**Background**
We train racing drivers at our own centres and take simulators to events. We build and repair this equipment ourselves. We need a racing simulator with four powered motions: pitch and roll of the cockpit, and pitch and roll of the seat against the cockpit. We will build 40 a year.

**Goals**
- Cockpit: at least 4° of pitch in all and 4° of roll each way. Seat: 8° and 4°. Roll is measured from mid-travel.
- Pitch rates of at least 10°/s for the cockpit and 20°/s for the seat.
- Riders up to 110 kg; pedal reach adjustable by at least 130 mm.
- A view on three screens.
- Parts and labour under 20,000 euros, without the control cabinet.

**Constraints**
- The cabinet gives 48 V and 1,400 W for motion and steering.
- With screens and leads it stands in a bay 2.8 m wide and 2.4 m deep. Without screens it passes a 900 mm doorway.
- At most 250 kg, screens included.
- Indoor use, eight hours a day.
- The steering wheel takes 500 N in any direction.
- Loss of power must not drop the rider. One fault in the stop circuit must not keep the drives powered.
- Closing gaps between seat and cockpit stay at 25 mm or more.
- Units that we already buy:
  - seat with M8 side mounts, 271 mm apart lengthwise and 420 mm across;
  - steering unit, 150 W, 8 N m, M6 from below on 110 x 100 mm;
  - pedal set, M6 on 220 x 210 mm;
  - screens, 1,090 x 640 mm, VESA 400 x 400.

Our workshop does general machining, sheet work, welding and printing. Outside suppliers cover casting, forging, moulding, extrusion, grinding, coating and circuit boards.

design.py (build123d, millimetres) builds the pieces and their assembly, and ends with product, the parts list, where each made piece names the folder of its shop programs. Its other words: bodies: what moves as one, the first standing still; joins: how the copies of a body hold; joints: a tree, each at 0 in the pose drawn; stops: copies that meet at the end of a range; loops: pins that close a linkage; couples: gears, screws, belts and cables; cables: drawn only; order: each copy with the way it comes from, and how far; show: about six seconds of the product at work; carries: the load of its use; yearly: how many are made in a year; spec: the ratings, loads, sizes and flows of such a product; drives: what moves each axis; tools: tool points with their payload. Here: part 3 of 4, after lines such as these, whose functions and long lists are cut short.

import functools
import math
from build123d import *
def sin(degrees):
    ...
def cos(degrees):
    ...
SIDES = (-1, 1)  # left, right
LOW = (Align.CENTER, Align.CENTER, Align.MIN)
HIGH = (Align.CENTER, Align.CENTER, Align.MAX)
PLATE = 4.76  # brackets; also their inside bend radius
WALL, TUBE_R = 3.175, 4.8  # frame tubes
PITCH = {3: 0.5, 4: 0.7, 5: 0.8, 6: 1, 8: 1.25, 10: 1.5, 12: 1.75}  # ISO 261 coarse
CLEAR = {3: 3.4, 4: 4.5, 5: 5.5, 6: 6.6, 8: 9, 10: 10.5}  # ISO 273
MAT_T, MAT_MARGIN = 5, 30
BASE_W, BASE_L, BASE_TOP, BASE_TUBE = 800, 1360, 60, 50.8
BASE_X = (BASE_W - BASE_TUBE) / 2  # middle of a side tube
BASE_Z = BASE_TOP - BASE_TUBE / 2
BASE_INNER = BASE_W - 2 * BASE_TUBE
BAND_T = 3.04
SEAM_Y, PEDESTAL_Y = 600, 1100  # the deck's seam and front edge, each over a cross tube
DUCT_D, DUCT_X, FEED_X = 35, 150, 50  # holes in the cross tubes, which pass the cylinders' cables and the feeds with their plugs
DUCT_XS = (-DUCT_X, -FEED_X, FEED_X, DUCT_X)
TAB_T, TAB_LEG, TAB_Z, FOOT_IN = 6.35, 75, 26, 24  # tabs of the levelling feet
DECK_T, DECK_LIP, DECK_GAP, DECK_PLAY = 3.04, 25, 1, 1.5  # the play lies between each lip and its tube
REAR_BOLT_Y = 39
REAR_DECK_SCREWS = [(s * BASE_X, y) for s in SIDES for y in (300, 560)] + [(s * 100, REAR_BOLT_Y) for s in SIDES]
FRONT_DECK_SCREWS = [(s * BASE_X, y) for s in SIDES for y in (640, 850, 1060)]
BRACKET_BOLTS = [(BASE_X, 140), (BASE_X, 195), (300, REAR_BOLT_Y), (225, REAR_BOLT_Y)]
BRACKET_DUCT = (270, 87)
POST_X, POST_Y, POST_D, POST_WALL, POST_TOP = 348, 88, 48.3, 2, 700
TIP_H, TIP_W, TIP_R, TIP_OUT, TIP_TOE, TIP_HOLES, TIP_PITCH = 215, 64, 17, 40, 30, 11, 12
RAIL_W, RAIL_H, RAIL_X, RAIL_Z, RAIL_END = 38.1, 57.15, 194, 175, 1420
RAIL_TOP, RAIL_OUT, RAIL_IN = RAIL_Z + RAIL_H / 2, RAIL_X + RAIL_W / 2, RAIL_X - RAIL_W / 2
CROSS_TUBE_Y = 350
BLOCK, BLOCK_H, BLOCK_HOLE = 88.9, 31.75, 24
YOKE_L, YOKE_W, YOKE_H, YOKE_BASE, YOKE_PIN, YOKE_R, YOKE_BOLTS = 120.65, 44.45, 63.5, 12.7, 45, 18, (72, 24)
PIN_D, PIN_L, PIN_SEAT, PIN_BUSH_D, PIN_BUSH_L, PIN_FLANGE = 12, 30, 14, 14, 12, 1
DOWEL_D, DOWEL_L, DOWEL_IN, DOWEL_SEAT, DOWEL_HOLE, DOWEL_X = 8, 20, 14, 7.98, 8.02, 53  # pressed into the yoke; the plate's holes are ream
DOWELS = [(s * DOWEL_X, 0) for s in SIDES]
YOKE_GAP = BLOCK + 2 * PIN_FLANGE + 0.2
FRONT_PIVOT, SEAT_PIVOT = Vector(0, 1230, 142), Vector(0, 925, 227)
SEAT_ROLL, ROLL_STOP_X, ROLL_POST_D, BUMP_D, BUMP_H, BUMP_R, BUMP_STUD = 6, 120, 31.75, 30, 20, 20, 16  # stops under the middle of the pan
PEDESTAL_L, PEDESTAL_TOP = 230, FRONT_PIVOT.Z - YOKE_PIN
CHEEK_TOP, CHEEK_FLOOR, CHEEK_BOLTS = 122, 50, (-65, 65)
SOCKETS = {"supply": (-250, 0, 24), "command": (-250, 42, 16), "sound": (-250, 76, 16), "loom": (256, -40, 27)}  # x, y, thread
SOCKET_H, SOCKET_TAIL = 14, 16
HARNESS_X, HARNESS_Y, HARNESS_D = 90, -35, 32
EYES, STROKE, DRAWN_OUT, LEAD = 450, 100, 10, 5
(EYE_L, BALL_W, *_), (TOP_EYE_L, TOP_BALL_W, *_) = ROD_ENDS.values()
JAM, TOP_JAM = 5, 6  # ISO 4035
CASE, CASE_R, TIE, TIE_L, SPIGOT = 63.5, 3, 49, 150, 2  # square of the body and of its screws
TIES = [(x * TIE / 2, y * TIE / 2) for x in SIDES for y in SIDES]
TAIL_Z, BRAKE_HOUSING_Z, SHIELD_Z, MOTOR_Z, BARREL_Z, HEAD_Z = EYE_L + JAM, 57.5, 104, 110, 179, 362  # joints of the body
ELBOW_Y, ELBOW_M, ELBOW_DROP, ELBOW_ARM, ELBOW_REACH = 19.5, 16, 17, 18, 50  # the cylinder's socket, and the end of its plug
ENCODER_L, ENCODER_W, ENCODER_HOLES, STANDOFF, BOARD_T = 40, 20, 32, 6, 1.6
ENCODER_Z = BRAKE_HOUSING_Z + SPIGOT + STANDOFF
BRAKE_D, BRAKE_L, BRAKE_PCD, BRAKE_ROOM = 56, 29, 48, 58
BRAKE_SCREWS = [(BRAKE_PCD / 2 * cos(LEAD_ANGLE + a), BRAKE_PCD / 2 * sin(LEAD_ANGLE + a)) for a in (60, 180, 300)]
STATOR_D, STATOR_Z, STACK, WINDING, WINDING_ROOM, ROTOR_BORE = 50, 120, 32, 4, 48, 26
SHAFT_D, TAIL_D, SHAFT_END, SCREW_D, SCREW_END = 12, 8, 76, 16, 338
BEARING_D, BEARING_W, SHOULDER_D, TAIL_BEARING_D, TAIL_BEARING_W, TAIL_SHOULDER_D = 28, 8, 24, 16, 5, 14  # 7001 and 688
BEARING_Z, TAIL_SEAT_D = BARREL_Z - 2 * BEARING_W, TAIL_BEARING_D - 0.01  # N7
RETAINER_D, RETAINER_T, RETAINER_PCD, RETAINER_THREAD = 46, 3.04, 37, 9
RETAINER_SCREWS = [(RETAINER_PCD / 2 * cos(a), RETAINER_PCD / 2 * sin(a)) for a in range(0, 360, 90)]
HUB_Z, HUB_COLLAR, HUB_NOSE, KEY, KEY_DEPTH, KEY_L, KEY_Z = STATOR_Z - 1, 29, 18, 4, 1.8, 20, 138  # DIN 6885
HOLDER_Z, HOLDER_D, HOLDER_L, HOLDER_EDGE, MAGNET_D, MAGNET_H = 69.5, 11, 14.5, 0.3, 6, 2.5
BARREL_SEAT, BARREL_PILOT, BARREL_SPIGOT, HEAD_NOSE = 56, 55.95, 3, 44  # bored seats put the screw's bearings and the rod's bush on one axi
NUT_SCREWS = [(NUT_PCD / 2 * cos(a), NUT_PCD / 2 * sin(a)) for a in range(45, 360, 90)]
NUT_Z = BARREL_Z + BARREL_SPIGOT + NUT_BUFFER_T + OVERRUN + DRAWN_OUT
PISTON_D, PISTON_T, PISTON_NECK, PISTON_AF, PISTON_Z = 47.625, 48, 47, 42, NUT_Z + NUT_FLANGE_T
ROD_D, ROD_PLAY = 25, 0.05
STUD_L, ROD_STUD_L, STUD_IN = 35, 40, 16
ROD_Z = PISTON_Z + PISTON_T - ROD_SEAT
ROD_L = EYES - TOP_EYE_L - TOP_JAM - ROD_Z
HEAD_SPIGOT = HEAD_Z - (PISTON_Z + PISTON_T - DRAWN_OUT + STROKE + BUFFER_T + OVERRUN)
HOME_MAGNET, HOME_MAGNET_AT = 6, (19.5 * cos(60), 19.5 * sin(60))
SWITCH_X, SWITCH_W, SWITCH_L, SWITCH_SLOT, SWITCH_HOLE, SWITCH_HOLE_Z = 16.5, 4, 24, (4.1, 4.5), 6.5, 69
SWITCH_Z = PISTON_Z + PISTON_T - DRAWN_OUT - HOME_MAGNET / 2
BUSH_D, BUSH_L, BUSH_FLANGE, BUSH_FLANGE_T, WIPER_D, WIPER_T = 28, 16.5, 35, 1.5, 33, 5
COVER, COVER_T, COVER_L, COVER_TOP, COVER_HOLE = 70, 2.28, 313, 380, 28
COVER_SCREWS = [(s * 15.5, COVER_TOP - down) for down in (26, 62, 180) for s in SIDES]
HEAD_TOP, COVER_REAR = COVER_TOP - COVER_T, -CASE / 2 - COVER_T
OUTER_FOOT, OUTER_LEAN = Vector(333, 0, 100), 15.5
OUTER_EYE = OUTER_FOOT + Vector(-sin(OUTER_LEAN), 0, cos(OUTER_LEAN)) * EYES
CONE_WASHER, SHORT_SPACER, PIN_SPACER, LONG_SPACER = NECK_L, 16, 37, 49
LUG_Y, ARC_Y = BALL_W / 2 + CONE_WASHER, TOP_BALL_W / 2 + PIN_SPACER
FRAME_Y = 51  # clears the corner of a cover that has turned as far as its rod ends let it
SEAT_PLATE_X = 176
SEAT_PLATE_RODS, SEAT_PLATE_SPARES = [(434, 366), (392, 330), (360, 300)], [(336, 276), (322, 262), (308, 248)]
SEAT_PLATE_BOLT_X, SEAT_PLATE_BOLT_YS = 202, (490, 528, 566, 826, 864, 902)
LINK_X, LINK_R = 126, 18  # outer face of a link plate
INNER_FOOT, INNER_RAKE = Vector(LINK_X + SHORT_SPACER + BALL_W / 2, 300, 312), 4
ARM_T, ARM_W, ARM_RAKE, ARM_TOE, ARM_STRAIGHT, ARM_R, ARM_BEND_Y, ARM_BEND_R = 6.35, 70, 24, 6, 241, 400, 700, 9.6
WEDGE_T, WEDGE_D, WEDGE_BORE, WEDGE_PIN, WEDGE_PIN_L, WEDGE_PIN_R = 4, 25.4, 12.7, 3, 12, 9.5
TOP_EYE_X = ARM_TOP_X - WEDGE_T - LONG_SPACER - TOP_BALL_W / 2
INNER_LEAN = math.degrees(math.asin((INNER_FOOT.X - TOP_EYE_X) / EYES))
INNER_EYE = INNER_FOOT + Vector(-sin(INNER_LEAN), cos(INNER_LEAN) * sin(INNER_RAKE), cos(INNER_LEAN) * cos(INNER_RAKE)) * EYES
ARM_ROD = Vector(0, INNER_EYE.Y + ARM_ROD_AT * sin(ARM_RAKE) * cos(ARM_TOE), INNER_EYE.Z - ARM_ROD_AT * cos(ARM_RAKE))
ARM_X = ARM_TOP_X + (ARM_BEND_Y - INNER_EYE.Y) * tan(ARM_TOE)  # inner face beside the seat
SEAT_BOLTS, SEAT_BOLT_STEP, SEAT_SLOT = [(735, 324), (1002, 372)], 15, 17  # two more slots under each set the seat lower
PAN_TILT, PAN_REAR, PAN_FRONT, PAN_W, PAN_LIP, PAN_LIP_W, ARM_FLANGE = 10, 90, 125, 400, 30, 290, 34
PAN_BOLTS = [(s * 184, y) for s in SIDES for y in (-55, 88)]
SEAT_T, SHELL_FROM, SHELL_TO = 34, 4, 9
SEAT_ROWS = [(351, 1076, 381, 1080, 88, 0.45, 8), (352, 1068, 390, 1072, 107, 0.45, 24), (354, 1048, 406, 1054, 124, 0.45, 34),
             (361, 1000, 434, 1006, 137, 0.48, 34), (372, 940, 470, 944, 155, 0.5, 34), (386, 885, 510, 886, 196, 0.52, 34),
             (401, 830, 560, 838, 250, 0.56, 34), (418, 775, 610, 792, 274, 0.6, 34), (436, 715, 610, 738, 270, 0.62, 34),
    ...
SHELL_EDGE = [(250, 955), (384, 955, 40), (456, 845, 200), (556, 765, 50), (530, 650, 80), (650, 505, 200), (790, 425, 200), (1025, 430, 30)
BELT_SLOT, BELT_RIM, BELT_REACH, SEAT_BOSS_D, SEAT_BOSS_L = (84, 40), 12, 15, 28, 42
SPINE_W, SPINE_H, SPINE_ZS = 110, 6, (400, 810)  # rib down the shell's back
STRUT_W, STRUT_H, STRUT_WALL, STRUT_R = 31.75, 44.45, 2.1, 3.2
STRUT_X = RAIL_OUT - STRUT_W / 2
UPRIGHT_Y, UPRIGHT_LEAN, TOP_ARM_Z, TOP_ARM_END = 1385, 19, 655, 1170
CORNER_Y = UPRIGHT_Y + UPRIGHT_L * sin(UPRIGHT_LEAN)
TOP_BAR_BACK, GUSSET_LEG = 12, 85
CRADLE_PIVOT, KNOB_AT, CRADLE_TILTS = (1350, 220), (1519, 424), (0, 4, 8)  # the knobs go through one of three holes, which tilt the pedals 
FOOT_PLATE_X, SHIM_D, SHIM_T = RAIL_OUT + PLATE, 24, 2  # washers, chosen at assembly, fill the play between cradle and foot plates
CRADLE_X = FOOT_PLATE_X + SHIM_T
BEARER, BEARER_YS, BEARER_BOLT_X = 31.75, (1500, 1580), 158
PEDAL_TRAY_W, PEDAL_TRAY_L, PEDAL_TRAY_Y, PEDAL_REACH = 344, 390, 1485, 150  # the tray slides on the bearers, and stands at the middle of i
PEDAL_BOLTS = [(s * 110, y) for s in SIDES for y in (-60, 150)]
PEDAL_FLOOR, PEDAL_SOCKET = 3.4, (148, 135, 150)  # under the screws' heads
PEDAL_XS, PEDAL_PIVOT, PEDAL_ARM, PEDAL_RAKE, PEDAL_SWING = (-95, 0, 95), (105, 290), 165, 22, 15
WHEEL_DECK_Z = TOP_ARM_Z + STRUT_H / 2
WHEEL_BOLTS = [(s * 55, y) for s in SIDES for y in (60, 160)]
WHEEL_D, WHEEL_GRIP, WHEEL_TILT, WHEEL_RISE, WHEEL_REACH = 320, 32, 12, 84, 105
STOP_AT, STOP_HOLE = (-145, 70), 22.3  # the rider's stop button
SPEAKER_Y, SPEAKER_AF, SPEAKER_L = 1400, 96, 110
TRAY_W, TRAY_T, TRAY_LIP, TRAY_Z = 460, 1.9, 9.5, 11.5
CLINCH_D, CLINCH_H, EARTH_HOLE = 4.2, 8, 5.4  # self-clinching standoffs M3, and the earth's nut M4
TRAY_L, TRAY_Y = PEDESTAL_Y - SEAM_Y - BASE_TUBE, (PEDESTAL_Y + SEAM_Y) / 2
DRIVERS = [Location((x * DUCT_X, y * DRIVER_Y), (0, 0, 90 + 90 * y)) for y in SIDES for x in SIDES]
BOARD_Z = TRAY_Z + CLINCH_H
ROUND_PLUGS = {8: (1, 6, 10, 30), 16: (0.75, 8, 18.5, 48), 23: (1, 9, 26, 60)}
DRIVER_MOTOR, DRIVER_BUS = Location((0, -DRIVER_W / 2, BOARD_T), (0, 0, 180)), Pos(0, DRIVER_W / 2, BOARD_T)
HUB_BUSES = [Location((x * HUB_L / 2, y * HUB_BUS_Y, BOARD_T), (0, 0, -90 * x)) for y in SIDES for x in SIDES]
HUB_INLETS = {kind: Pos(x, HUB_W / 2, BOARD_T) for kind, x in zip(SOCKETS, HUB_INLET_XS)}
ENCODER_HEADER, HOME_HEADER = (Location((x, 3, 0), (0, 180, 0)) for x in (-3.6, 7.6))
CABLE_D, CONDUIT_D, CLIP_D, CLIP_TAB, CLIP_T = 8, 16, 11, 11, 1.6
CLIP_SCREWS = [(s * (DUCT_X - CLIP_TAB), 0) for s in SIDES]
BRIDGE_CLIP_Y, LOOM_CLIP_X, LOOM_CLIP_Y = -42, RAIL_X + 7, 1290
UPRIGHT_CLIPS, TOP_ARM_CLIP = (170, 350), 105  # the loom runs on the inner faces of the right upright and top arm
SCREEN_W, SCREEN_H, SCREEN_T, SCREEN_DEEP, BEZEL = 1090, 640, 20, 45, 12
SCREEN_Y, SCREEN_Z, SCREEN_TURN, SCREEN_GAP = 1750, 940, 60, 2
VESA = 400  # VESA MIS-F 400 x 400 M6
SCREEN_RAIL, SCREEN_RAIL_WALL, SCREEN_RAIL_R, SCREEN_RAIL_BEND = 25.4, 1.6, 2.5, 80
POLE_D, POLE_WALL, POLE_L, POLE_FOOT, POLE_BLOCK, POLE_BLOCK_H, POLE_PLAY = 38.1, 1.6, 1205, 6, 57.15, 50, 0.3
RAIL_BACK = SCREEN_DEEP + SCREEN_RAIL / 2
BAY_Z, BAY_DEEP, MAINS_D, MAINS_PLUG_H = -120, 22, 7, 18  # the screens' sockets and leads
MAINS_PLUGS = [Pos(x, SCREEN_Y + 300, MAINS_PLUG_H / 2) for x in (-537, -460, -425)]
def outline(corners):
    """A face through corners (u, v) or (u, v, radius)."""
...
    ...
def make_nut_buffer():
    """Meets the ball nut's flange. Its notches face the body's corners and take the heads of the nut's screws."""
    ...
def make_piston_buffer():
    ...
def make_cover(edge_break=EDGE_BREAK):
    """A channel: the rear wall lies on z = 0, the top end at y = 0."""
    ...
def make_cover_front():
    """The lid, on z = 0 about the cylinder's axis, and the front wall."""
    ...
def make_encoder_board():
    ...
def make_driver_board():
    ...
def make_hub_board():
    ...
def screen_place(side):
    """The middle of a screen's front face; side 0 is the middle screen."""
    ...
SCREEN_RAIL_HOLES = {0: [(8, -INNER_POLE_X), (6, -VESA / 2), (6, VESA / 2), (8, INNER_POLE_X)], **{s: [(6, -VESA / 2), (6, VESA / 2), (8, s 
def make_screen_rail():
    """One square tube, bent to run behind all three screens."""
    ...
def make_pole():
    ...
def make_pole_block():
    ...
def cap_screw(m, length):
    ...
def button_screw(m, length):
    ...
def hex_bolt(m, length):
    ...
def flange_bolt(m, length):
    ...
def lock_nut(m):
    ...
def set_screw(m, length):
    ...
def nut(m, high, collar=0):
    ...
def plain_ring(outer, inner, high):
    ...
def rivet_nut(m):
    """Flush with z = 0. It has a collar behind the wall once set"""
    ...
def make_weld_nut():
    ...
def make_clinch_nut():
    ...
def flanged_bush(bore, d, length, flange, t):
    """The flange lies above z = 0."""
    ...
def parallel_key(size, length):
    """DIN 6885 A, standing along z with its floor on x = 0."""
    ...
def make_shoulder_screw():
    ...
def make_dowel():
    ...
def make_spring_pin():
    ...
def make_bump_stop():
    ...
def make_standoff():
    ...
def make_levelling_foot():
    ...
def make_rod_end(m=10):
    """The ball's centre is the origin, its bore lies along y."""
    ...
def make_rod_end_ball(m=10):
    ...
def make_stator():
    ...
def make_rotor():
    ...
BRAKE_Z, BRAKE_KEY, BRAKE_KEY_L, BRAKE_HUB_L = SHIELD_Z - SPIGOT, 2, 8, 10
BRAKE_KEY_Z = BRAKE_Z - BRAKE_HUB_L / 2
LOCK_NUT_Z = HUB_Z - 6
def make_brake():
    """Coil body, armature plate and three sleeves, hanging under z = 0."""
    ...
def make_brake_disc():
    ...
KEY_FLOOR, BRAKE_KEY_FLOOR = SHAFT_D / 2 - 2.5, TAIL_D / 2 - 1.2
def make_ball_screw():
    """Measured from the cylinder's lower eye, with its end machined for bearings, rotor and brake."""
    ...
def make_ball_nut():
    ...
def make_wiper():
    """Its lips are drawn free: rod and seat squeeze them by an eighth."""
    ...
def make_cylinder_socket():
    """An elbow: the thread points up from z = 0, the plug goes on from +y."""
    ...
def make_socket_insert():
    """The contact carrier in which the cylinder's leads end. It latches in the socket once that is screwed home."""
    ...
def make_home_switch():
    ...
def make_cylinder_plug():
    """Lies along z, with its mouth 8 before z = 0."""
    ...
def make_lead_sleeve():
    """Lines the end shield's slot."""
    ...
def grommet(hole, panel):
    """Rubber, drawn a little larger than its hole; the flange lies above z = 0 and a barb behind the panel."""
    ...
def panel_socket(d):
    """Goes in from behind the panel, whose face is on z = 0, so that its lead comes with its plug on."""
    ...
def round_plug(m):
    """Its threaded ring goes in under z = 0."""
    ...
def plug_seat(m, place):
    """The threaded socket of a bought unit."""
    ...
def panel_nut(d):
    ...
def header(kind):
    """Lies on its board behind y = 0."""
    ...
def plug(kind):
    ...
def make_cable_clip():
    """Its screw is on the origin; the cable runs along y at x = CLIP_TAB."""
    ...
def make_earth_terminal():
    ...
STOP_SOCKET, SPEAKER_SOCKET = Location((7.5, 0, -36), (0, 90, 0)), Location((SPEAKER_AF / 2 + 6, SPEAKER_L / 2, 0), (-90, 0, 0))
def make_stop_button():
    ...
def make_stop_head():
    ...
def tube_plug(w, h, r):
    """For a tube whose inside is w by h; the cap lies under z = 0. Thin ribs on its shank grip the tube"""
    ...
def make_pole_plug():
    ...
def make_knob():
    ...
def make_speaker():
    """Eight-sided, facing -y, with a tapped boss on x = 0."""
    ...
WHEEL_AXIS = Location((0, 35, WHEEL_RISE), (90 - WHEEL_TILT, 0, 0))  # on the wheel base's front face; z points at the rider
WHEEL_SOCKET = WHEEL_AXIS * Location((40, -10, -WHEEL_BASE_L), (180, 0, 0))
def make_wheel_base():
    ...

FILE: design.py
def make_steering_wheel():
    """Rim, spokes, button plate, paddles and shaft; the rim lies on z = 0."""
    r = (WHEEL_D - WHEEL_GRIP) / 2
    spokes = [(18, -r), (24, -62, 20), (66, -34, 20), (r, -14), (r, 20), (76, 26, 10), (60, 62, 14)]
    with BuildPart() as wheel:
        Torus(r, WHEEL_GRIP / 2)
        with BuildSketch(Plane.XY.offset(-8)):
            add(outline(spokes + flipped(spokes)))
        extrude(amount=12)
        turned([(0, 10), (20, 10, 3), (24, 0), (42, 0), (42, -40), (30, -46), (30, 20 - WHEEL_REACH), (20, 20 - WHEEL_REACH), (20, -WHEEL_REACH - 38), (0, -WHEEL_REACH - 38)])
        with Locations(*[(56 * cos(a), 50 * sin(a), 4) for a in (-40, -5, 30, 60, 120, 150, 185, 220)]):
            Cylinder(6, 4, align=LOW)
        paddle = [(38, -12), (92, -14, 6), (98, -52, 6), (118, -46, 8), (118, 46, 8), (98, 52, 6), (92, 14, 6), (38, 12)]
        with BuildSketch(Plane.XY.offset(-36)):
            add(outline(paddle))
            add(outline(flipped(paddle)))
        extrude(amount=3)
    return wheel.part


PEDAL_STOP_AT, PEDAL_STOP_D, PEDAL_ARM_T = 60, 12, 14
PEDAL_AXIS = Location((0, *PEDAL_PIVOT), (-PEDAL_RAKE, 0, 0))
PEDAL_PLUG = Location(PEDAL_SOCKET, (0, 90, 0))


def make_pedal_frame():
    """Heel plate, two towers, the pedals' shaft and a bar at each end of their swing."""
    y, z = PEDAL_PIVOT
    clear = (PEDAL_ARM_T + PEDAL_STOP_D) / 2
    with BuildPart() as frame:
        with BuildSketch():
            RectangleRounded(296, PEDAL_TRAY_L - 30, 12)
            holes(CLEAR[6], PEDAL_BOLTS)
        extrude(amount=8)
        with Locations(*[(x, y, PEDAL_FLOOR) for x, y in PEDAL_BOLTS]):
            Cylinder(6, 8, align=LOW, mode=Mode.SUBTRACT)
        for x in (-148, 142):
            with BuildSketch(Plane.YZ.offset(x)):
                add(outline([(y + 10, 8), (y + 60, 8), (y + 40, z + 22, 20), (y - 25, z + 22, 20), (y - 55, z - 75, 16), (y + 5, z - 110, 30)]))
            extrude(amount=6)
        for d, place in ((12, Pos()), (PEDAL_STOP_D, Pos(0, -clear, -PEDAL_STOP_AT)), (PEDAL_STOP_D, Rot(PEDAL_SWING, 0, 0) * Pos(0, clear, -PEDAL_STOP_AT))):
            with Locations(PEDAL_AXIS * place * Rot(0, 90, 0)):
                Cylinder(d / 2, 290)
        with Locations(*[PEDAL_AXIS * Location((x + s * 15.1, 0, 0), (0, 90, 0)) for x in PEDAL_XS for s in SIDES]):
            Cylinder(10, 6)  # collars
        with Locations(PEDAL_PLUG):
            Cylinder(8, 14, align=HIGH)
        plug_seat(8, PEDAL_PLUG)
    return frame.part


def make_pedal():
    """Hangs from the origin."""
    with BuildPart() as pedal:
        Cylinder(14, 24, rotation=(0, 90, 0))
        Box(20, PEDAL_ARM_T, PEDAL_ARM + 20, align=HIGH)
        Cylinder(6.05, 24, rotation=(0, 90, 0), mode=Mode.SUBTRACT)
        with BuildSketch(Plane.XZ.offset(PEDAL_ARM_T / 2)):
            with Locations((0, -PEDAL_ARM)):
                RectangleRounded(68, 100, 8)
                with GridLocations(20, 20, 3, 4):
                    Circle(5, mode=Mode.SUBTRACT)
        extrude(amount=6)
    return pedal.part


def make_screen():
    """The front face lies on y = 0."""
    with BuildPart() as screen:
        with BuildSketch(Plane.XZ):
            RectangleRounded(SCREEN_W, SCREEN_H, 4)
        extrude(amount=-SCREEN_T)
        with BuildSketch(Plane.XZ.offset(-SCREEN_T)):
            RectangleRounded(2 * VESA, VESA + 120, 30)
        extrude(amount=SCREEN_T - SCREEN_DEEP, taper=30)
        Box(SCREEN_W - 2 * BEZEL, 6, SCREEN_H - 2 * BEZEL, mode=Mode.SUBTRACT)
        with Locations((0, SCREEN_DEEP, BAY_Z)):
            Box(160, 2 * BAY_DEEP, 60, mode=Mode.SUBTRACT)  # bay of the mains and video sockets
        with Locations(*[Location((x, SCREEN_DEEP, z), (-90, 0, 0)) for x, z in grid(VESA, VESA)]):
            Cylinder(3, 14, align=HIGH, mode=Mode.SUBTRACT)
    return screen.part


def make_screen_glass():
    with BuildPart() as glass:
        with Locations((0, 2, 0)):
            Box(SCREEN_W - 2 * BEZEL - 3, 2, SCREEN_H - 2 * BEZEL - 3)
    return glass.part


def make_mains_plug():
    """JIS C 8303 with earth; its lead comes in at the origin, along y."""
    with BuildPart() as mains:
        with BuildSketch():
            add(outline([(5, 0), (5, 12), (12, 22, 4), (12, 40), (-12, 40), (-12, 22, 4), (-5, 12), (-5, 0)]))
        extrude(amount=MAINS_PLUG_H / 2, both=True)
        with Locations((-6.35, 48, 4), (6.35, 48, 4)):
            Box(1.5, 16, 6.3)
        with Locations(Location((0, 40, -6), (-90, 0, 0))):
            Cylinder(2.4, 20, align=LOW)
    return mains.part


def seat_section(row, outer, inner, rolled=False):
    """The layer from outer to inner under the seat's outside, across one row; rolled gives it round rims."""
    sy, sz, ry, rz, w, full = row[:6]
    deep = math.hypot(ry - sy, rz - sz)
    way = Vector(0, ry - sy, rz - sz) / deep
    knee = Vector(w * (0.9 - 0.23 * full), deep * (0.75 - full))
    tip = (Vector(w, deep) - knee).normalized()
    normal = Vector(-tip.Y, tip.X)
    place = lambda p, s: Vector(s * p.X, sy, sz) + way * p.Y

    def curve(depth):
        poles = [Vector(0, depth), Vector(full * w - 0.6 * depth, depth), knee + Vector(normal.X * 0.8, 0.5 + normal.Y / 2) * depth, Vector(w, deep) + normal * depth]
        half = [sum((p * (math.comb(3, i) * t ** i * (1 - t) ** (3 - i)) for i, p in enumerate(poles)), Vector()) for t in (k / 6 for k in range(7))]
        return Edge.make_spline([place(p, -1) for p in half[:0:-1]] + [place(p, 1) for p in half], parameters=list(range(13)))

    a, b = curve(outer), curve(inner)
    crown = Vector(w, deep) + normal * (outer + inner) / 2 + tip * (inner - outer) / 2
    rims = [Edge.make_three_point_arc(a @ end, place(crown, 2 * end - 1), b @ end) if rolled else Edge.make_line(a @ end, b @ end) for end in (0, 1)]
    return Wire([a, rims[1], b, rims[0]])


def seat_layer(outer, inner):
    return Solid.make_loft([seat_section(row, outer, inner) for row in SEAT_ROWS[1:-1]])


def shell_region(grow):
    """Seen from the side: where the shell is bare."""
    with BuildPart() as region:
        with BuildSketch(Plane.YZ):
            with Locations((grow, grow)):
                add(outline(SHELL_EDGE))
        extrude(amount=300, both=True)
    return region.part


BELT_SLOTS = [place for s in SIDES for place in (Location((s * 82, 412, 880), (0, 0, s * 22)) * Rot(104, 0, 0) * Rot(0, 0, -s * 10),
                                                 Location((s * 193, 775, 387), (0, 0, s * 90)) * Rot(108, 0, 0) * Rot(0, 0, s * 14))]


def belt_slots(rim, reach, mode):
    with BuildSketch(*BELT_SLOTS) as slots:
        SlotOverall(BELT_SLOT[0] + 2 * rim, BELT_SLOT[1] + 2 * rim)
    extrude(slots.sketch, amount=reach, both=True, mode=mode)


def seat_bosses(d, depth, mode):
    with Locations(*[Location((s * ARM_X, y, z), (0, s * 90, 0)) for s in SIDES for y, z in SEAT_BOLTS]):
        Cylinder(d / 2, depth, align=HIGH, mode=mode)


def make_seat_shell():
    low, high = SPINE_ZS
    with BuildPart() as spine:
        with BuildSketch(Plane.XZ):
            with Locations((0, (low + high) / 2)):
                RectangleRounded(SPINE_W, high - low, SPINE_W / 4)
        extrude(amount=-ARM_BEND_Y)
        add(seat_layer(SHELL_FROM - SPINE_H, SHELL_FROM + 2), mode=Mode.INTERSECT)
    with BuildPart() as shell:
        add(seat_layer(SHELL_FROM, SHELL_TO))
        add(shell_region(0), mode=Mode.INTERSECT)
        add(spine.part)
        belt_slots(BELT_RIM, BELT_REACH, Mode.ADD)
        belt_slots(0, 60, Mode.SUBTRACT)
        seat_bosses(SEAT_BOSS_D, SEAT_BOSS_L, Mode.ADD)
        seat_bosses(8, 20, Mode.SUBTRACT)
    return shell.part


def make_seat_cover():
    """The padding in its cloth, which is drawn over the rim and the back of the head."""
    bare = seat_layer(-8, SHELL_TO + 1) & shell_region(1)
    with BuildPart() as cover:
        add(Solid.make_loft([seat_section(row, (SEAT_T - row[6]) / 2, (SEAT_T + row[6]) / 2, rolled=True) for row in SEAT_ROWS]))
        add(bare, mode=Mode.SUBTRACT)
        belt_slots(BELT_RIM + 1, 45, Mode.SUBTRACT)
        seat_bosses(SEAT_BOSS_D + 2, SEAT_BOSS_L + 1, Mode.SUBTRACT)
    return cover.part


# ---------------------------------------------------------------- where things stand


def facing(point, way):
    """A place whose z points along way."""
    return Plane(point, z_dir=way).location


def sideways(x, y=0, z=0):
    """What is drawn in the machine's y and z, with its thickness along +x from x."""
    return Plane((x, y, z), x_dir=(0, 1, 0), z_dir=(1, 0, 0)).location


DOWN = Rot(180, 0, 0)
LENGTHWISE, CROSSWISE = Rot(90, 0, 0), Plane(origin=(0, 0, 0), x_dir=(0, -1, 0), z_dir=(-1, 0, 0)).location  # tubes, with their +y wall on top
CORNERS = [Location((x * BASE_INNER / 2, BASE_L / 2 + y * SIDE_TUBE_L / 2, 0), (0, 0, turn)) for x, y, turn in ((1, 1, 0), (-1, 1, 90), (-1, -1, 180), (1, -1, 270))]
TRAY = Pos(0, TRAY_Y, TRAY_Z)
HUB = Pos(0, TRAY_Y, BOARD_Z)
DRIVER_BOARDS = [HUB * d for d in DRIVERS]
CONNECTORS = {"motor": [b * DRIVER_MOTOR for b in DRIVER_BOARDS], "bus": [b * DRIVER_BUS for b in DRIVER_BOARDS] + [HUB * h for h in HUB_BUSES],
              **{kind: [HUB * place] for kind, place in HUB_INLETS.items()}}
DUCTS = [Location((x, SEAM_Y - BASE_TUBE / 2, BASE_Z), (90, 0, 0)) for x in (-DUCT_X, DUCT_X)] + [Location((x, PEDESTAL_Y + BASE_TUBE / 2, BASE_Z), (-90, 0, 0)) for x in DUCT_XS]
TOP = Pos(0, PEDESTAL_MID, PEDESTAL_TOP)
PANEL = {kind: TOP * Pos(x, y) for kind, (x, y, _) in SOCKETS.items()}
SOCKET_D = {kind: d for kind, (_, _, d) in SOCKETS.items()}
GROMMETS = [Pos(s * BRACKET_DUCT[0], BRACKET_DUCT[1], BASE_TOP + PLATE) for s in SIDES] + [TOP * Pos(s * HARNESS_X, HARNESS_Y) for s in SIDES]
UPRIGHTS = [Location((s * STRUT_X, UPRIGHT_Y, RAIL_TOP), (-UPRIGHT_LEAN, 0, 0)) for s in SIDES]
TOP_ARMS = [Pos(s * STRUT_X, CORNER_Y, TOP_ARM_Z) * LENGTHWISE for s in SIDES]

SEAT_BRIDGE = Pos(SEAT_PIVOT) * Pos(0, 0, -YOKE_PIN)  # its upper face
ROLL_POSTS = [SEAT_BRIDGE * Pos(s * ROLL_STOP_X, 0) for s in SIDES]
STRUT_CLIPS = [tube * Pos(-STRUT_W / 2, CLIP_TAB / 2, z) * CROSSWISE for tube, zs in ((UPRIGHTS[1], UPRIGHT_CLIPS), (TOP_ARMS[1], [TOP_ARM_CLIP])) for z in zs]
CLIPS = [place * Location((x, 0, 0), (0, 0, 180 * (x < 0))) for place in (Pos(0, CROSS_TUBE_Y, RAIL_TOP), SEAT_BRIDGE * Pos(0, BRIDGE_CLIP_Y)) for x, _ in CLIP_SCREWS] \
    + [Location((LOOM_CLIP_X, LOOM_CLIP_Y, RAIL_TOP), (0, 0, 180)), *STRUT_CLIPS]
CHEEKS = [Location((s * BASE_X, PEDESTAL_MID, BASE_TOP), (0, 0, 90 - 90 * s)) for s in SIDES]
YOKES = [Pos(FRONT_PIVOT), Pos(FRONT_PIVOT) * Rot(180, 0, 90), Pos(SEAT_PIVOT) * Rot(0, 0, 90), Location(SEAT_PIVOT, (180 + PAN_TILT, 0, 0))]  # on base, cockpit, cockpit, seat
PINS = [yoke * Rot(0, s * 90, 0) for yoke in YOKES for s in SIDES]
CYLINDERS = [Location((s * OUTER_FOOT.X, OUTER_FOOT.Y, OUTER_FOOT.Z), (0, -s * OUTER_LEAN, 0)) for s in SIDES] \
    + [Location((s * INNER_FOOT.X, INNER_FOOT.Y, INNER_FOOT.Z), (-INNER_RAKE, -s * INNER_LEAN, 0)) for s in SIDES]
EYE_TURNS, PIN_WAYS, ELBOW_TURNS = (0, 0, 90, 90), [(0, 1, 0), (0, 1, 0), (1, 0, 0), (1, 0, 0)], (-36, 36, -90, 90)
ELBOWS = [c * Location((0, ELBOW_Y, TAIL_Z), (0, 0, turn)) for c, turn in zip(CYLINDERS, ELBOW_TURNS)]
CONNECTORS |= {kind: [c * Pos(0, 0, ENCODER_Z) * place for c in CYLINDERS] for kind, place in (("encoder", ENCODER_HEADER), ("home", HOME_HEADER))}
OUTER_FEET, OUTER_EYES = ([(c * Pos(0, 0, z)).position for c in CYLINDERS[:2]] for z in (0, EYES))
PEDAL_TRAY = Pos(0, PEDAL_TRAY_Y, RAIL_TOP)
PEDAL_SET = PEDAL_TRAY * Pos(0, 0, PLATE)
WHEEL_DECK = Pos(0, TOP_ARM_END, WHEEL_DECK_Z)
WHEEL_BASE = WHEEL_DECK * Pos(0, 0, PLATE)
WHEEL = WHEEL_BASE * WHEEL_AXIS * Pos(0, 0, WHEEL_REACH)
STOP_BUTTON = WHEEL_BASE * Pos(*STOP_AT)
SPEAKERS = [Location((s * RAIL_OUT, SPEAKER_Y, TOP_ARM_Z), (0, 90 - 90 * s, 0)) for s in SIDES]
SCREENS = [screen_place(side) for side in (-1, 0, 1)]
RAIL_ZS = (-VESA / 2, VESA / 2)
POLES = [screen_place(side) * Pos(x, RAIL_BACK + (SCREEN_RAIL + POLE_BLOCK) / 2, 0) for side, row in SCREEN_RAIL_HOLES.items() for m, x in row if m == 8]
BLOCKS = [pole * Pos(0, 0, z) for pole in POLES for z in RAIL_ZS]


def in_base(x, y):
    return Pos(x, y, BASE_TOP), "Rear tube-1" if y == REAR_BOLT_Y else f"Side tube-{1 + (x > 0)}"


# Each rivet nut's place, and the tube that holds it
RIVET_NUTS = {6: [*[in_base(x, y) for x, y in REAR_DECK_SCREWS + FRONT_DECK_SCREWS],
                  *[(Pos(s * SEAT_PLATE_BOLT_X, y, RAIL_TOP), f"Rail {side}-1") for s, side in zip(SIDES, ("left", "right")) for y in SEAT_PLATE_BOLT_YS],
                  *[(WHEEL_DECK * Pos(x, y), f"Top arm-{1 + (x > 0)}") for x, y in WHEEL_DECK_HOLES],
                  *[(Pos(s * BEARER_BOLT_X, y, RAIL_TOP), f"Bearer-{k}") for s in SIDES for k, y in enumerate(BEARER_YS, 1)]],
              8: [in_base(s * x, y) for s in SIDES for x, y in BRACKET_BOLTS + [(BASE_X, PEDESTAL_MID + y) for y in CHEEK_BOLTS]]}


def in_cylinders(part, z=0, spots=((0, 0),), turn=Pos()):
    return [c * Pos(x, y, z) * turn * part for c in CYLINDERS for x, y in spots]


def on_rod(side, x, y, z):
    """A place on a cross rod, whose z points outward."""
    return Location((side * x, y, z), (0, side * 90, 0))


def wedge(side, x, rod, outside):
    """Its slanted face lies on the toed arm."""
    way = -1 if outside else 1
    return Plane((side * x, rod.Y, rod.Z), x_dir=(0, 0, -side), z_dir=(way * side, 0, 0)).location


if __name__ == "__main__":
    side_tube, deck_tube, corner_band, corner_lid, foot_tab, foot = make_side_tube(), make_deck_tube(), make_corner_band(), make_corner_lid(), make_foot_tab(), make_levelling_foot()
    post, post_tip, cheek, yoke, block, shoulder_screw = make_post(), make_post_tip(), make_pedestal_cheek(), make_yoke(), make_pivot_block(), make_shoulder_screw()
    bridge, link_plate, upright, top_arm, gusset, foot_plate = make_bridge(), make_link_plate(), make_upright(), make_top_arm(), make_gusset(), make_foot_plate()
    cradle_plate, bearer, cross_rod, wedge_washer = make_cradle_plate(), make_bearer(), make_cross_rod(), make_wedge_washer()
    cone_washer, short_spacer, pin_spacer, long_spacer, link_bar = make_cone_washer(), make_short_spacer(), make_pin_spacer(), make_long_spacer(), make_link_bar()
    doubler, arc_pin, dowel, spring_pin, roll_post, bump_stop = make_doubler(), make_arc_pin(), make_dowel(), make_spring_pin(), make_roll_post(), make_bump_stop()
    standoff, driver_board, rod_end, rod_end_ball, upper_end, upper_ball = make_standoff(), make_driver_board(), make_rod_end(), make_rod_end_ball(), make_rod_end(12), make_rod_end_ball(12)
    cylinder_socket, socket_insert, cylinder_plug, weld_nut = make_cylinder_socket(), make_socket_insert(), make_cylinder_plug(), make_weld_nut()
    pedal, speaker, knob, pole, pole_plug, pole_block, screen_rail = make_pedal(), make_speaker(), make_knob(), make_pole(), make_pole_plug(), make_pole_block(), make_screen_rail()
    screen, screen_glass, rail_plug = make_screen(), make_screen_glass(), tube_plug(RAIL_W - 2 * WALL, RAIL_H - 2 * WALL, TUBE_R - WALL)
    pin_bush, duct_sleeve, plate_grommet = flanged_bush(PIN_D + 0.01, PIN_BUSH_D, PIN_BUSH_L, 20, PIN_FLANGE), grommet(DUCT_D, BASE_TUBE), grommet(HARNESS_D, PLATE)
    clip, mains_plug = make_cable_clip(), make_mains_plug()
    assembly = Compound(children=[
        Pos(0, BASE_L / 2, BASE_Z) * Pos(-BASE_X, 0, 0) * LENGTHWISE * side_tube,  # Side tube-1
        Pos(0, BASE_L / 2, BASE_Z) * Pos(BASE_X, 0, 0) * LENGTHWISE * side_tube,  # Side tube-2
        Pos(0, BASE_TUBE / 2, BASE_Z) * CROSSWISE * make_rear_tube(),  # Rear tube-1
        Pos(0, BASE_L - BASE_TUBE / 2, BASE_Z) * CROSSWISE * make_front_tube(),  # Front tube-1
        *[Pos(0, y, BASE_Z) * CROSSWISE * deck_tube for y in (SEAM_Y, PEDESTAL_Y)],  # Deck tube
        *[c * Pos(0, 0, BASE_Z) * corner_band for c in CORNERS],  # Corner band
        *[c * Pos(0, 0, BASE_TOP - BAND_T) * corner_lid for c in CORNERS],  # Corner lid
        *[c * Pos(0, 0, TAB_Z) * foot_tab for c in CORNERS],  # Foot tab
        *[c * Pos(-FOOT_IN, -FOOT_IN, MAT_T) * foot for c in CORNERS],  # Levelling foot
        *[c * Pos(-FOOT_IN, -FOOT_IN, TAB_Z + TAB_T) * nut(10, JAM) for c in CORNERS],  # Foot nut
        Pos(0, BASE_L / 2, 0) * make_mat(),  # Mat-1
        TRAY * make_tray(),  # Tray-1
        *[TRAY * Pos(x, y) * plain_ring(CLINCH_D, 3, CLINCH_H) for x, y in TRAY_HOLES],  # Tray standoff
        TRAY * Pos(*TRAY_EARTH) * DOWN * make_clinch_nut(),  # Earth nut-1
        *[p * rivet_nut(6) for p, _ in RIVET_NUTS[6]],  # Small rivet nut
        *[p * rivet_nut(8) for p, _ in RIVET_NUTS[8]],  # Large rivet nut
        *[b * driver_board for b in DRIVER_BOARDS],  # Driver board
        HUB * make_hub_board(),  # Hub board-1
        *[p * header("motor") for p in CONNECTORS["motor"]],  # Motor header
        *[p * plug("motor") for p in CONNECTORS["motor"]],  # Motor plug
        *[p * header("bus") for p in CONNECTORS["bus"]],  # Bus header
        *[p * plug("bus") for p in CONNECTORS["bus"]],  # Bus plug
        *[p * header("supply") for p in CONNECTORS["supply"]],  # Supply header
        *[p * plug("supply") for p in CONNECTORS["supply"]],  # Supply plug
        *[p * header("command") for p in CONNECTORS["command"]],  # Command header
        *[p * plug("command") for p in CONNECTORS["command"]],  # Command plug
        *[p * header("sound") for p in CONNECTORS["sound"]],  # Sound header
        *[p * plug("sound") for p in CONNECTORS["sound"]],  # Sound plug
        *[p * header("loom") for p in CONNECTORS["loom"]],  # Loom header
        *[p * plug("loom") for p in CONNECTORS["loom"]],  # Loom plug
        *[p * header("encoder") for p in CONNECTORS["encoder"]],  # Encoder header
        *[p * plug("encoder") for p in CONNECTORS["encoder"]],  # Encoder plug
        *[p * header("home") for p in CONNECTORS["home"]],  # Home header
        *[p * plug("home") for p in CONNECTORS["home"]],  # Home plug
        *[d * duct_sleeve for d in DUCTS],  # Duct sleeve
        *[g * plate_grommet for g in GROMMETS],  # Grommet
        *[Pos(x, TRAY_Y + y, BOARD_Z + BOARD_T) * cap_screw(3, 6) for x, y in TRAY_HOLES],  # Board screw
        TRAY * Pos(*TRAY_EARTH, TRAY_T) * make_earth_terminal(),  # Earth terminal-1
        TRAY * Pos(*TRAY_EARTH, TRAY_T + 0.8) * cap_screw(4, 6),  # Earth screw-1
        Pos(0, 0, BASE_TOP) * make_rear_deck(),  # Rear deck-1
        Pos(0, 0, BASE_TOP) * make_front_deck(),  # Front deck-1
        *[Pos(x, y, BASE_TOP + DECK_T) * button_screw(6, 16) for x, y in REAR_DECK_SCREWS + FRONT_DECK_SCREWS],  # Deck screw
        Pos(0, 0, BASE_TOP) * make_foot_bracket_left(),  # Foot bracket left-1
        Pos(0, 0, BASE_TOP) * make_foot_bracket_right(),  # Foot bracket right-1
        *[Pos(s * x, y, BASE_TOP + PLATE) * button_screw(8, 20) for s in SIDES for x, y in BRACKET_BOLTS],  # Bracket screw
        *[Pos(s * POST_X, POST_Y, BASE_TOP + PLATE) * post for s in SIDES],  # Post
        *[Location((s * POST_X, POST_Y, POST_TOP), (0, 0, s * (90 - TIP_TOE) - 90)) * post_tip for s in SIDES],  # Post tip
        TOP * Pos(0, 0, -PLATE) * make_pedestal(),  # Pedestal-1
        *[c * cheek for c in CHEEKS],  # Pedestal cheek
        *[c * Pos(0, y, PLATE) * button_screw(8, 20) for c in CHEEKS for y in CHEEK_BOLTS],  # Pedestal screw
        PANEL["supply"] * panel_socket(SOCKET_D["supply"]),  # Power socket-1
        PANEL["supply"] * DOWN * panel_nut(SOCKET_D["supply"]),  # Power socket nut-1
        PANEL["command"] * panel_socket(SOCKET_D["command"]),  # Command socket-1
        PANEL["command"] * DOWN * panel_nut(SOCKET_D["command"]),  # Command socket nut-1
        PANEL["sound"] * panel_socket(SOCKET_D["sound"]),  # Sound socket-1
        PANEL["sound"] * DOWN * panel_nut(SOCKET_D["sound"]),  # Sound socket nut-1
        PANEL["loom"] * panel_socket(SOCKET_D["loom"]),  # Cockpit socket-1
        PANEL["loom"] * DOWN * panel_nut(SOCKET_D["loom"]),  # Cockpit socket nut-1
        PANEL["loom"] * Pos(0, 0, SOCKET_H) * round_plug(23),  # Cockpit plug-1

        *[y * Pos(0, 0, -YOKE_PIN) * yoke for y in YOKES],  # Yoke
        *[y * Pos(u, v, -YOKE_PIN - PLATE) * DOWN * cap_screw(10, 16) for y in YOKES for u, v in grid(*YOKE_BOLTS)],  # Yoke screw
        *[y * Pos(u, v, DOWEL_IN - DOWEL_L - YOKE_PIN) * dowel for y in YOKES for u, v in DOWELS],  # Yoke dowel
        *[p * Pos(0, 0, YOKE_GAP / 2) * DOWN * pin_bush for p in PINS],  # Pivot bush
        *[Pos(p) * block for p in (FRONT_PIVOT, SEAT_PIVOT)],  # Pivot block
        *[p * Pos(0, 0, BLOCK / 2 - PIN_SEAT) * shoulder_screw for p in PINS],  # Pivot pin

        Pos(-RAIL_X, RAIL_END, RAIL_Z) * LENGTHWISE * make_rail_left(),  # Rail left-1
        Pos(RAIL_X, RAIL_END, RAIL_Z) * LENGTHWISE * make_rail_right(),  # Rail right-1
        *[Pos(s * RAIL_X, RAIL_END, RAIL_Z) * LENGTHWISE * rail_plug for s in SIDES],  # Rail plug
        Pos(0, CROSS_TUBE_Y, RAIL_Z) * CROSSWISE * make_cross_tube(),  # Cross tube-1
        Pos(FRONT_PIVOT) * Pos(0, 0, YOKE_PIN) * bridge,  # Bridge-1
        SEAT_BRIDGE * Pos(0, 0, -PLATE) * bridge,  # Bridge-2
        *[p * Pos(0, 0, ROLL_POST_L / 2) * roll_post for p in ROLL_POSTS],  # Roll post
        *[p * Pos(0, 0, ROLL_POST_L) * bump_stop for p in ROLL_POSTS],  # Roll buffer
        *[p * Pos(0, 0, -PLATE) * DOWN * cap_screw(8, 20) for p in ROLL_POSTS],  # Roll post screw
        Pos(0, RAIL_START, 0) * Rot(90, 0, 0) * make_rear_frame(),  # Rear frame-1
        Pos(0, RAIL_START, 0) * Rot(90, 180, 0) * doubler,  # Frame doubler-1
        Pos(0, RAIL_START + PLATE, 0) * Rot(90, 0, 0) * doubler,  # Frame doubler-2
        *[u * upright for u in UPRIGHTS],  # Upright
        *[a * top_arm for a in TOP_ARMS],  # Top arm
        *[c * clip for c in CLIPS],  # Cable clip
        *[c * Pos(0, 0, CLIP_T) * button_screw(4, 6) for c in CLIPS],  # Clip screw
        Pos(0, CORNER_Y - TOP_BAR_BACK, TOP_ARM_Z) * CROSSWISE * make_top_bar(),  # Top bar-1
        *[sideways(x, CORNER_Y, TOP_ARM_Z) * gusset for x in (-FOOT_PLATE_X, RAIL_OUT)],  # Gusset
        *[sideways(x) * foot_plate for x in (-FOOT_PLATE_X, RAIL_OUT)],  # Foot plate
        *[sideways(x) * cradle_plate for x in (-CRADLE_X - PLATE, CRADLE_X)],  # Cradle plate
        *[Pos(0, y, RAIL_TOP - BEARER / 2) * CROSSWISE * bearer for y in BEARER_YS],  # Bearer
        *[on_rod(s, FOOT_PLATE_X, y, z) * plain_ring(SHIM_D, 8.4, SHIM_T) for s in SIDES for y, z in (CRADLE_PIVOT, KNOB_AT)],  # Cradle washer
        *[on_rod(s, CRADLE_X + PLATE, *CRADLE_PIVOT) * button_screw(8, 25) for s in SIDES],  # Cradle screw
        *[on_rod(s, RAIL_OUT, *CRADLE_PIVOT) * DOWN * nut(8, 6.8, 2.4) for s in SIDES],  # Cradle nut
        *[on_rod(s, CRADLE_X + PLATE, *KNOB_AT) * knob for s in SIDES],  # Knob
        *[on_rod(s, RAIL_OUT, *KNOB_AT) * DOWN * weld_nut for s in SIDES],  # Knob nut
        PEDAL_TRAY * make_pedal_tray(),  # Pedal tray-1
        *[PEDAL_SET * Pos(x, y) * button_screw(6, 20) for x, y in PEDAL_TRAY_BOLTS],  # Pedal tray screw
        PEDAL_SET * make_pedal_frame(),  # Pedal frame-1
        *[PEDAL_SET * PEDAL_AXIS * Pos(x, 0, 0) * pedal for x in PEDAL_XS],  # Pedal
        *[PEDAL_SET * Pos(x, y, PEDAL_FLOOR) * cap_screw(6, 8) for x, y in PEDAL_BOLTS],  # Pedal screw
        PEDAL_SET * PEDAL_PLUG * round_plug(8),  # Pedal plug-1
        WHEEL_DECK * make_wheel_deck(),  # Wheel deck-1
        *[WHEEL_BASE * Pos(x, y) * button_screw(6, 20) for x, y in WHEEL_DECK_HOLES],  # Wheel deck screw
        WHEEL_BASE * make_wheel_base(),  # Wheel base-1
        WHEEL * make_steering_wheel(),  # Steering wheel-1
        WHEEL_BASE * WHEEL_SOCKET * round_plug(16),  # Wheel plug-1
        *[WHEEL_DECK * Pos(x, y) * DOWN * cap_screw(6, 14) for x, y in WHEEL_BOLTS],  # Wheel base screw
        STOP_BUTTON * make_stop_button(),  # Stop button-1
        STOP_BUTTON * make_stop_head(),  # Stop button head-1
        STOP_BUTTON * Pos(0, 0, -PLATE) * panel_nut(22),  # Stop button nut-1
        STOP_BUTTON * STOP_SOCKET * round_plug(8),  # Stop plug-1
        *[p * speaker for p in SPEAKERS],  # Speaker
        *[p * SPEAKER_SOCKET * round_plug(8) for p in SPEAKERS],  # Speaker plug
        *[on_rod(s, RAIL_OUT - STRUT_W, SPEAKER_Y, TOP_ARM_Z) * DOWN * button_screw(6, 40) for s in SIDES],  # Speaker screw

        sideways(-SEAT_PLATE_X) * make_seat_plate_left(),  # Seat plate left-1
        sideways(SEAT_PLATE_X) * make_seat_plate_right(),  # Seat plate right-1
        *[Pos(s * SEAT_PLATE_BOLT_X, y, RAIL_TOP + PLATE) * button_screw(6, 20) for s in SIDES for y in SEAT_PLATE_BOLT_YS],  # Seat plate screw
        *[sideways(x, INNER_FOOT.Y, INNER_FOOT.Z) * link_plate for x in (-LINK_X, LINK_X - PLATE)],  # Link plate
        *[on_rod(1, 0, y, z) * link_bar for y, z in LINK_RODS[:2]],  # Link bar
        on_rod(1, 0, *LINK_RODS[2]) * make_link_rod(),  # Link rod-1
        *[on_rod(1, 0, y, z) * cross_rod for y, z in (SEAT_PLATE_RODS[0], (ARM_ROD.Y, ARM_ROD.Z))],  # Cross rod
        *[on_rod(s, SEAT_PLATE_X + PLATE, *SEAT_PLATE_RODS[0]) * flange_bolt(10, 20) for s in SIDES],  # Cross rod bolt
        *[on_rod(s, SEAT_PLATE_X + PLATE, y, z) * flange_bolt(10, 25) for s in SIDES for y, z in LINK_RODS[:2]],  # Link bolt
        *[on_rod(s, LINK_X + SHORT_SPACER, *LINK_RODS[2]) * DOWN * short_spacer for s in SIDES],  # Short spacer
        *[on_rod(s, INNER_FOOT.X + BALL_W / 2, *LINK_RODS[2]) * cone_washer for s in SIDES],  # Cone washer
        *[on_rod(s, INNER_FOOT.X + LUG_Y, *LINK_RODS[2]) * hex_bolt(10, 55) for s in SIDES],  # Inner foot bolt
        *[facing(p, (0, s, 0)) * Pos(0, 0, BALL_W / 2) * cone_washer for p in OUTER_FEET for s in SIDES],  # Cone washer
        *[facing(p, (0, -1, 0)) * Pos(0, 0, LUG_Y) * hex_bolt(10, 50) for p in OUTER_FEET],  # Outer foot bolt
        *[facing(p, (0, 1, 0)) * Pos(0, 0, LUG_Y + PLATE) * lock_nut(10) for p in OUTER_FEET],  # Lock nut
        *[facing(p, (0, -1, 0)) * Pos(0, 0, -FRAME_Y) * arc_pin for p in OUTER_EYES],  # Arc pin
        *[facing(p, (0, 1, 0)) * Pos(0, 0, RAIL_START + PLATE) * lock_nut(12) for p in OUTER_EYES],  # Pin nut
        *[facing(p, (0, -1, 0)) * Pos(0, 0, TOP_BALL_W / 2) * pin_spacer for p in OUTER_EYES],  # Pin spacer
        Pos(0, -ARC_Y, OUTER_EYE.Z) * Rot(90, 0, 0) * make_arc_plate(),  # Arc plate-1
        *[facing(p, (0, -1, 0)) * Pos(0, 0, ARC_Y + PLATE) * flange_bolt(8, 20) for p in OUTER_EYES],  # Arc bolt

        PAN * make_seat_pan(),  # Seat pan-1
        sideways(-ARM_X) * make_seat_arm_left(),  # Seat arm left-1
        sideways(ARM_X) * make_seat_arm_right(),  # Seat arm right-1
        *[PAN * Pos(x, y) * DOWN * button_screw(8, 25) for x, y in PAN_BOLTS],  # Pan screw
        *[PAN * Pos(x, y, PLATE + ARM_T) * nut(8, 6.8, 2.4) for x, y in PAN_BOLTS],  # Pan nut
        on_rod(1, 0, INNER_EYE.Y, INNER_EYE.Z) * make_top_rod(),  # Top rod-1
        on_rod(1, -TOP_SLEEVE_L / 2, INNER_EYE.Y, INNER_EYE.Z) * make_top_sleeve(),  # Top sleeve-1
        *[on_rod(s, TOP_EYE_X + TOP_BALL_W / 2, INNER_EYE.Y, INNER_EYE.Z) * long_spacer for s in SIDES],  # Long spacer
        *[wedge(s, x + TOED_PLATE + WEDGE_T if outside else x - WEDGE_T, rod, outside) * wedge_washer for rod, x in ARM_RODS for s in SIDES for outside in (False, True)],  # Wedge washer
        *[on_rod(s, x + TOED_PLATE / 2, rod.Y, rod.Z + u) * spring_pin for rod, x in ARM_RODS for s in SIDES for u, _ in WEDGE_PINS],  # Wedge pin
        *[on_rod(s, TOP_NUT_X, INNER_EYE.Y, INNER_EYE.Z) * lock_nut(12) for s in SIDES],  # Pin nut
        *[on_rod(s, SEAT_PLATE_X + TOED_PLATE + 2 * WEDGE_T, ARM_ROD.Y, ARM_ROD.Z) * flange_bolt(10, 30) for s in SIDES],  # Arm bolt
        Pos() * make_seat_shell(),  # Seat shell-1
        Pos() * make_seat_cover(),  # Seat cover-1
        *[on_rod(s, ARM_X + ARM_T, y, z) * button_screw(8, 20) for s in SIDES for y, z in SEAT_BOLTS],  # Seat screw

        *in_cylinders(make_tail_plate(), TAIL_Z),  # Tail plate
        *in_cylinders(make_brake_housing(), BRAKE_HOUSING_Z),  # Brake housing
        *in_cylinders(make_end_shield(), SHIELD_Z),  # End shield
        *in_cylinders(make_motor_housing(), MOTOR_Z),  # Motor housing
        *in_cylinders(make_barrel(), BARREL_Z),  # Barrel
        *in_cylinders(make_head(), HEAD_Z),  # Head
        *in_cylinders(cap_screw(6, TIE_L), TAIL_Z, TIES, DOWN),  # Tie screw
        *in_cylinders(make_stator(), STATOR_Z),  # Stator
        *in_cylinders(make_rotor(), HUB_Z),  # Rotor
        *in_cylinders(make_rotor_hub(), HUB_Z),  # Rotor hub
        *in_cylinders(parallel_key(KEY, KEY_L), KEY_Z, [(KEY_FLOOR, 0)]),  # Rotor key
        *in_cylinders(nut(SHAFT_D, HUB_Z - LOCK_NUT_Z), LOCK_NUT_Z),  # Shaft nut
        *[copy for z in (BEARING_Z + BEARING_W, BEARING_Z) for copy in in_cylinders(plain_ring(18.5, SHAFT_D, BEARING_W), z)],  # Thrust bearing inner
        *[copy for z in (BEARING_Z + BEARING_W, BEARING_Z) for copy in in_cylinders(plain_ring(BEARING_D, 18.6, BEARING_W), z)],  # Thrust bearing outer
        *in_cylinders(make_retainer(), BEARING_Z - RETAINER_T),  # Retainer
        *in_cylinders(button_screw(4, 10), BEARING_Z - RETAINER_T, RETAINER_SCREWS, DOWN),  # Retainer screw
        *in_cylinders(plain_ring(10.6, TAIL_D, TAIL_BEARING_W), MOTOR_Z + SPIGOT - TAIL_BEARING_W),  # Tail bearing inner
        *in_cylinders(plain_ring(TAIL_BEARING_D, 10.7, TAIL_BEARING_W), MOTOR_Z + SPIGOT - TAIL_BEARING_W),  # Tail bearing outer
        *in_cylinders(make_brake(), BRAKE_Z),  # Brake
        *in_cylinders(make_brake_disc(), BRAKE_Z),  # Brake disc
        *in_cylinders(parallel_key(BRAKE_KEY, BRAKE_KEY_L), BRAKE_KEY_Z, [(BRAKE_KEY_FLOOR, 0)]),  # Brake key

        *in_cylinders(cap_screw(3, 35), BRAKE_Z - BRAKE_L, BRAKE_SCREWS, DOWN),  # Brake screw
        *in_cylinders(make_magnet_holder(), HOLDER_Z),  # Magnet holder
        *in_cylinders(plain_ring(MAGNET_D, 0, MAGNET_H), HOLDER_Z),  # Encoder magnet
        *in_cylinders(standoff, ENCODER_Z - STANDOFF, ENCODER_SCREWS),  # Encoder standoff
        *in_cylinders(make_encoder_board(), ENCODER_Z),  # Encoder board
        *in_cylinders(cap_screw(3, 5), ENCODER_Z + BOARD_T, ENCODER_SCREWS),  # Encoder screw
        *in_cylinders(make_ball_screw()),  # Ball screw
        *in_cylinders(make_ball_nut(), NUT_Z),  # Ball nut
        *in_cylinders(make_piston(), PISTON_Z),  # Piston
        *in_cylinders(make_guide_ring(), PISTON_Z),  # Guide ring
        *in_cylinders(button_screw(5, 20), NUT_Z, NUT_SCREWS, DOWN),  # Nut screw
        *in_cylinders(plain_ring(HOME_MAGNET, 0, HOME_MAGNET), PISTON_Z + PISTON_T - HOME_MAGNET, [HOME_MAGNET_AT]),  # Piston magnet
        *in_cylinders(make_home_switch(), SWITCH_Z, [(SWITCH_X, CASE / 2 - SWITCH_SLOT[1])]),  # Home switch
        *in_cylinders(plain_ring(SWITCH_HOLE, SWITCH_HOLE - 1, 5), SWITCH_HOLE_Z, [(SWITCH_X, CASE / 2)], LENGTHWISE),  # Switch sleeve
        *in_cylinders(make_rod(), ROD_Z),  # Rod
        *in_cylinders(make_nut_buffer(), BARREL_Z + BARREL_SPIGOT),  # Nut buffer
        *in_cylinders(make_piston_buffer(), PISTON_Z + PISTON_T),  # Piston buffer
        *in_cylinders(make_lead_sleeve(), SHIELD_Z),  # Lead sleeve
        *in_cylinders(flanged_bush(ROD_D + 0.04, BUSH_D, BUSH_L, BUSH_FLANGE, BUSH_FLANGE_T), HEAD_Z - HEAD_SPIGOT + BUSH_FLANGE_T, turn=DOWN),  # Rod bush
        *in_cylinders(make_wiper(), HEAD_TOP - WIPER_T),  # Wiper
        *in_cylinders(make_cover(), COVER_TOP, [(0, COVER_REAR)], Rot(-90, 0, 0)),  # Cover
        *in_cylinders(make_cover_front(), HEAD_TOP),  # Cover front
        *in_cylinders(button_screw(6, 30), COVER_TOP, TIES),  # Head screw
        *[c * Location((x, COVER_REAR, z), (90, 0, 0)) * button_screw(6, 10) for c in CYLINDERS for x, z in COVER_SCREWS],  # Cover screw
        *[e * cylinder_socket for e in ELBOWS],  # Cylinder socket
        *[e * socket_insert for e in ELBOWS],  # Socket insert
        *[e * Location((0, ELBOW_ARM, -ELBOW_DROP), (-90, 0, 0)) * cylinder_plug for e in ELBOWS],  # Cylinder plug
        *in_cylinders(set_screw(10, STUD_L), BRAKE_HOUSING_Z + SPIGOT - STUD_L, turn=DOWN),  # Stud
        *in_cylinders(set_screw(12, ROD_STUD_L), ROD_Z + ROD_L - STUD_IN + ROD_STUD_L),  # Rod stud
        *in_cylinders(nut(10, JAM), EYE_L),  # Jam nut
        *in_cylinders(nut(12, TOP_JAM), ROD_Z + ROD_L),  # Rod jam nut
        *[c * Rot(180, 0, turn) * rod_end for c, turn in zip(CYLINDERS, EYE_TURNS)],  # Rod end
        *[c * Location((0, 0, EYES), (0, 0, turn)) * upper_end for c, turn in zip(CYLINDERS, EYE_TURNS)],  # Upper rod end
        *[facing(c.position, way) * rod_end_ball for c, way in zip(CYLINDERS, PIN_WAYS)],  # Rod end ball
        *[facing((c * Pos(0, 0, EYES)).position, way) * upper_ball for c, way in zip(CYLINDERS, PIN_WAYS)],  # Upper rod end ball

        *[s * screen for s in SCREENS],  # Screen
        *[s * screen_glass for s in SCREENS],  # Screen glass
        *[SCREENS[1] * Pos(0, 0, z) * screen_rail for z in RAIL_ZS],  # Screen rail
        *[s * Location((x, SCREEN_DEEP + SCREEN_RAIL_WALL, z), (-90, 0, 0)) * cap_screw(6, 12) for s in SCREENS for x, z in grid(VESA, VESA)],  # Screen screw
        *[p * Pos(0, 0, POLE_FOOT - SCREEN_Z) * pole for p in POLES],  # Pole
        *[p * Pos(0, 0, z - SCREEN_Z) * turn * pole_plug for p in POLES for z, turn in ((POLE_FOOT, Pos()), (POLE_FOOT + POLE_L, DOWN))],  # Pole plug
        *[b * pole_block for b in BLOCKS],  # Pole block
        *[b * Location((0, POLE_D / 2 + 10, 0), (-90, 0, 0)) * set_screw(8, 10) for b in BLOCKS],  # Pole set screw
        *[b * Location((0, -POLE_BLOCK / 2 - SCREEN_RAIL_WALL, 0), (90, 0, 0)) * cap_screw(8, 10) for b in BLOCKS],  # Rail screw
        *[p * mains_plug for p in MAINS_PLUGS],  # Mains plug
    ])


# ---------------------------------------------------------------- the product

RED, BRIGHT, SILVER = "#d0202a paint", "stainless steel", "anodised aluminium"
STEEL, ALLOY_STEEL, ALUMINIUM, SHEET_ALUMINIUM = "mild steel S235", "alloy steel 42CrMo4", "aluminium 6061-T6", "aluminium 5052-H32"


def made(material, finish, *names):
    return {name: {"folder": name.lower().replace(" ", "_"), "material": material, "finish": finish} for name in names}


def standard(name, *pieces):
    return {piece: {"bought": name, "finish": "zinc steel"} if name.startswith("ISO7380") else {"bought": name} for piece in pieces}


def unit(name, material, finish, grams, *threads):
    return {"bought": name, "material": material, "finish": finish, "grams": grams, **({"threads": list(threads)} if threads else {})}


def thread(male, d, start, end, pitch=None):
    return {"male": male, "d": d, "pitch": pitch or PITCH[d], "from": list(start), "to": list(end)}


def along_z(male, d, z0, z1, pitch=None):
    return thread(male, d, (0, 0, z0), (0, 0, z1), pitch)


def plug_thread(male, m, place=Pos()):
    pitch, depth = ROUND_PLUGS[m][:2]
    return thread(male, m, place.position, (place * Pos(0, 0, -depth - (not male))).position, pitch)


def flanged(m, length, grams):
    return unit(f"hexagon flange bolt M{m} x {length}, DIN 6921, 10.9", "alloy steel", "zinc steel", grams, along_z(True, m, -length, 0))


MOTOR = "frameless brushless motor 50 x 32, bore 26, 48 V, 8 A, 0.95 N m, 1.9 N m peak, 3000 rpm"
BALL_SCREW = "ball screw and nut 16 x 5, thread 160 long, end machined, 11 kN"
BRAKE = "spring-applied brake 1 N m, 24 V, 6 W, bore 8, 56 x 29"
ROD_END, UPPER_ROD_END = "female rod end M10, bore 10, tilts 20 deg, 14 kN", "female rod end M12, bore 12, tilts 20 deg, 19 kN"
THRUST_BEARING, TAIL_BEARING = "angular contact ball bearing 7001 2RS, 12 x 28 x 8", "BEARING 688"
SEAT = "racing bucket seat, glass-fibre shell with padded cloth cover, M8 side mounts"
WHEEL_UNIT = "force-feedback steering unit 48 V, 150 W, 8 N m, with servo motor, encoder and 320 rim"
PEDAL_UNIT = "hanging pedal set, three sprung pedals, load-cell brake, USB on an M8 socket of 5 pins"
STOP = "latching mushroom stop switch, short body, 22 hole, 2 NC, 48 V 3 A, M8 socket of 4 pins"
SERVO_CONNECTOR = "hybrid servo connector, 3 pins of 14 A and 12 for signals: swivelling angle socket M16 x 1.5, its crimp insert, latching plug with cable clamp"
SCREEN = "LCD screen 49 inch, VESA 400"
# Piece, name, grams of the socket and of its nut. No two of the machine's connectors with different jobs fit each other.
PANEL_SOCKETS = {"supply": ("Power", "circular power connector, panel, 3 pins, keyed, 48 V 40 A", 55, 8),
                 "command": ("Command", "signal socket M12, 12 pins, M16 panel thread, 30 V 1.5 A", 24, 4),
                 "sound": ("Sound", "signal socket M12 A-coded, 8 pins, M16 panel thread, 30 V 2 A", 24, 4),
                 "loom": ("Cockpit", "circular connector M23, panel socket, 16 pins, M27 panel thread, 150 V 8 A", 70, 9)}
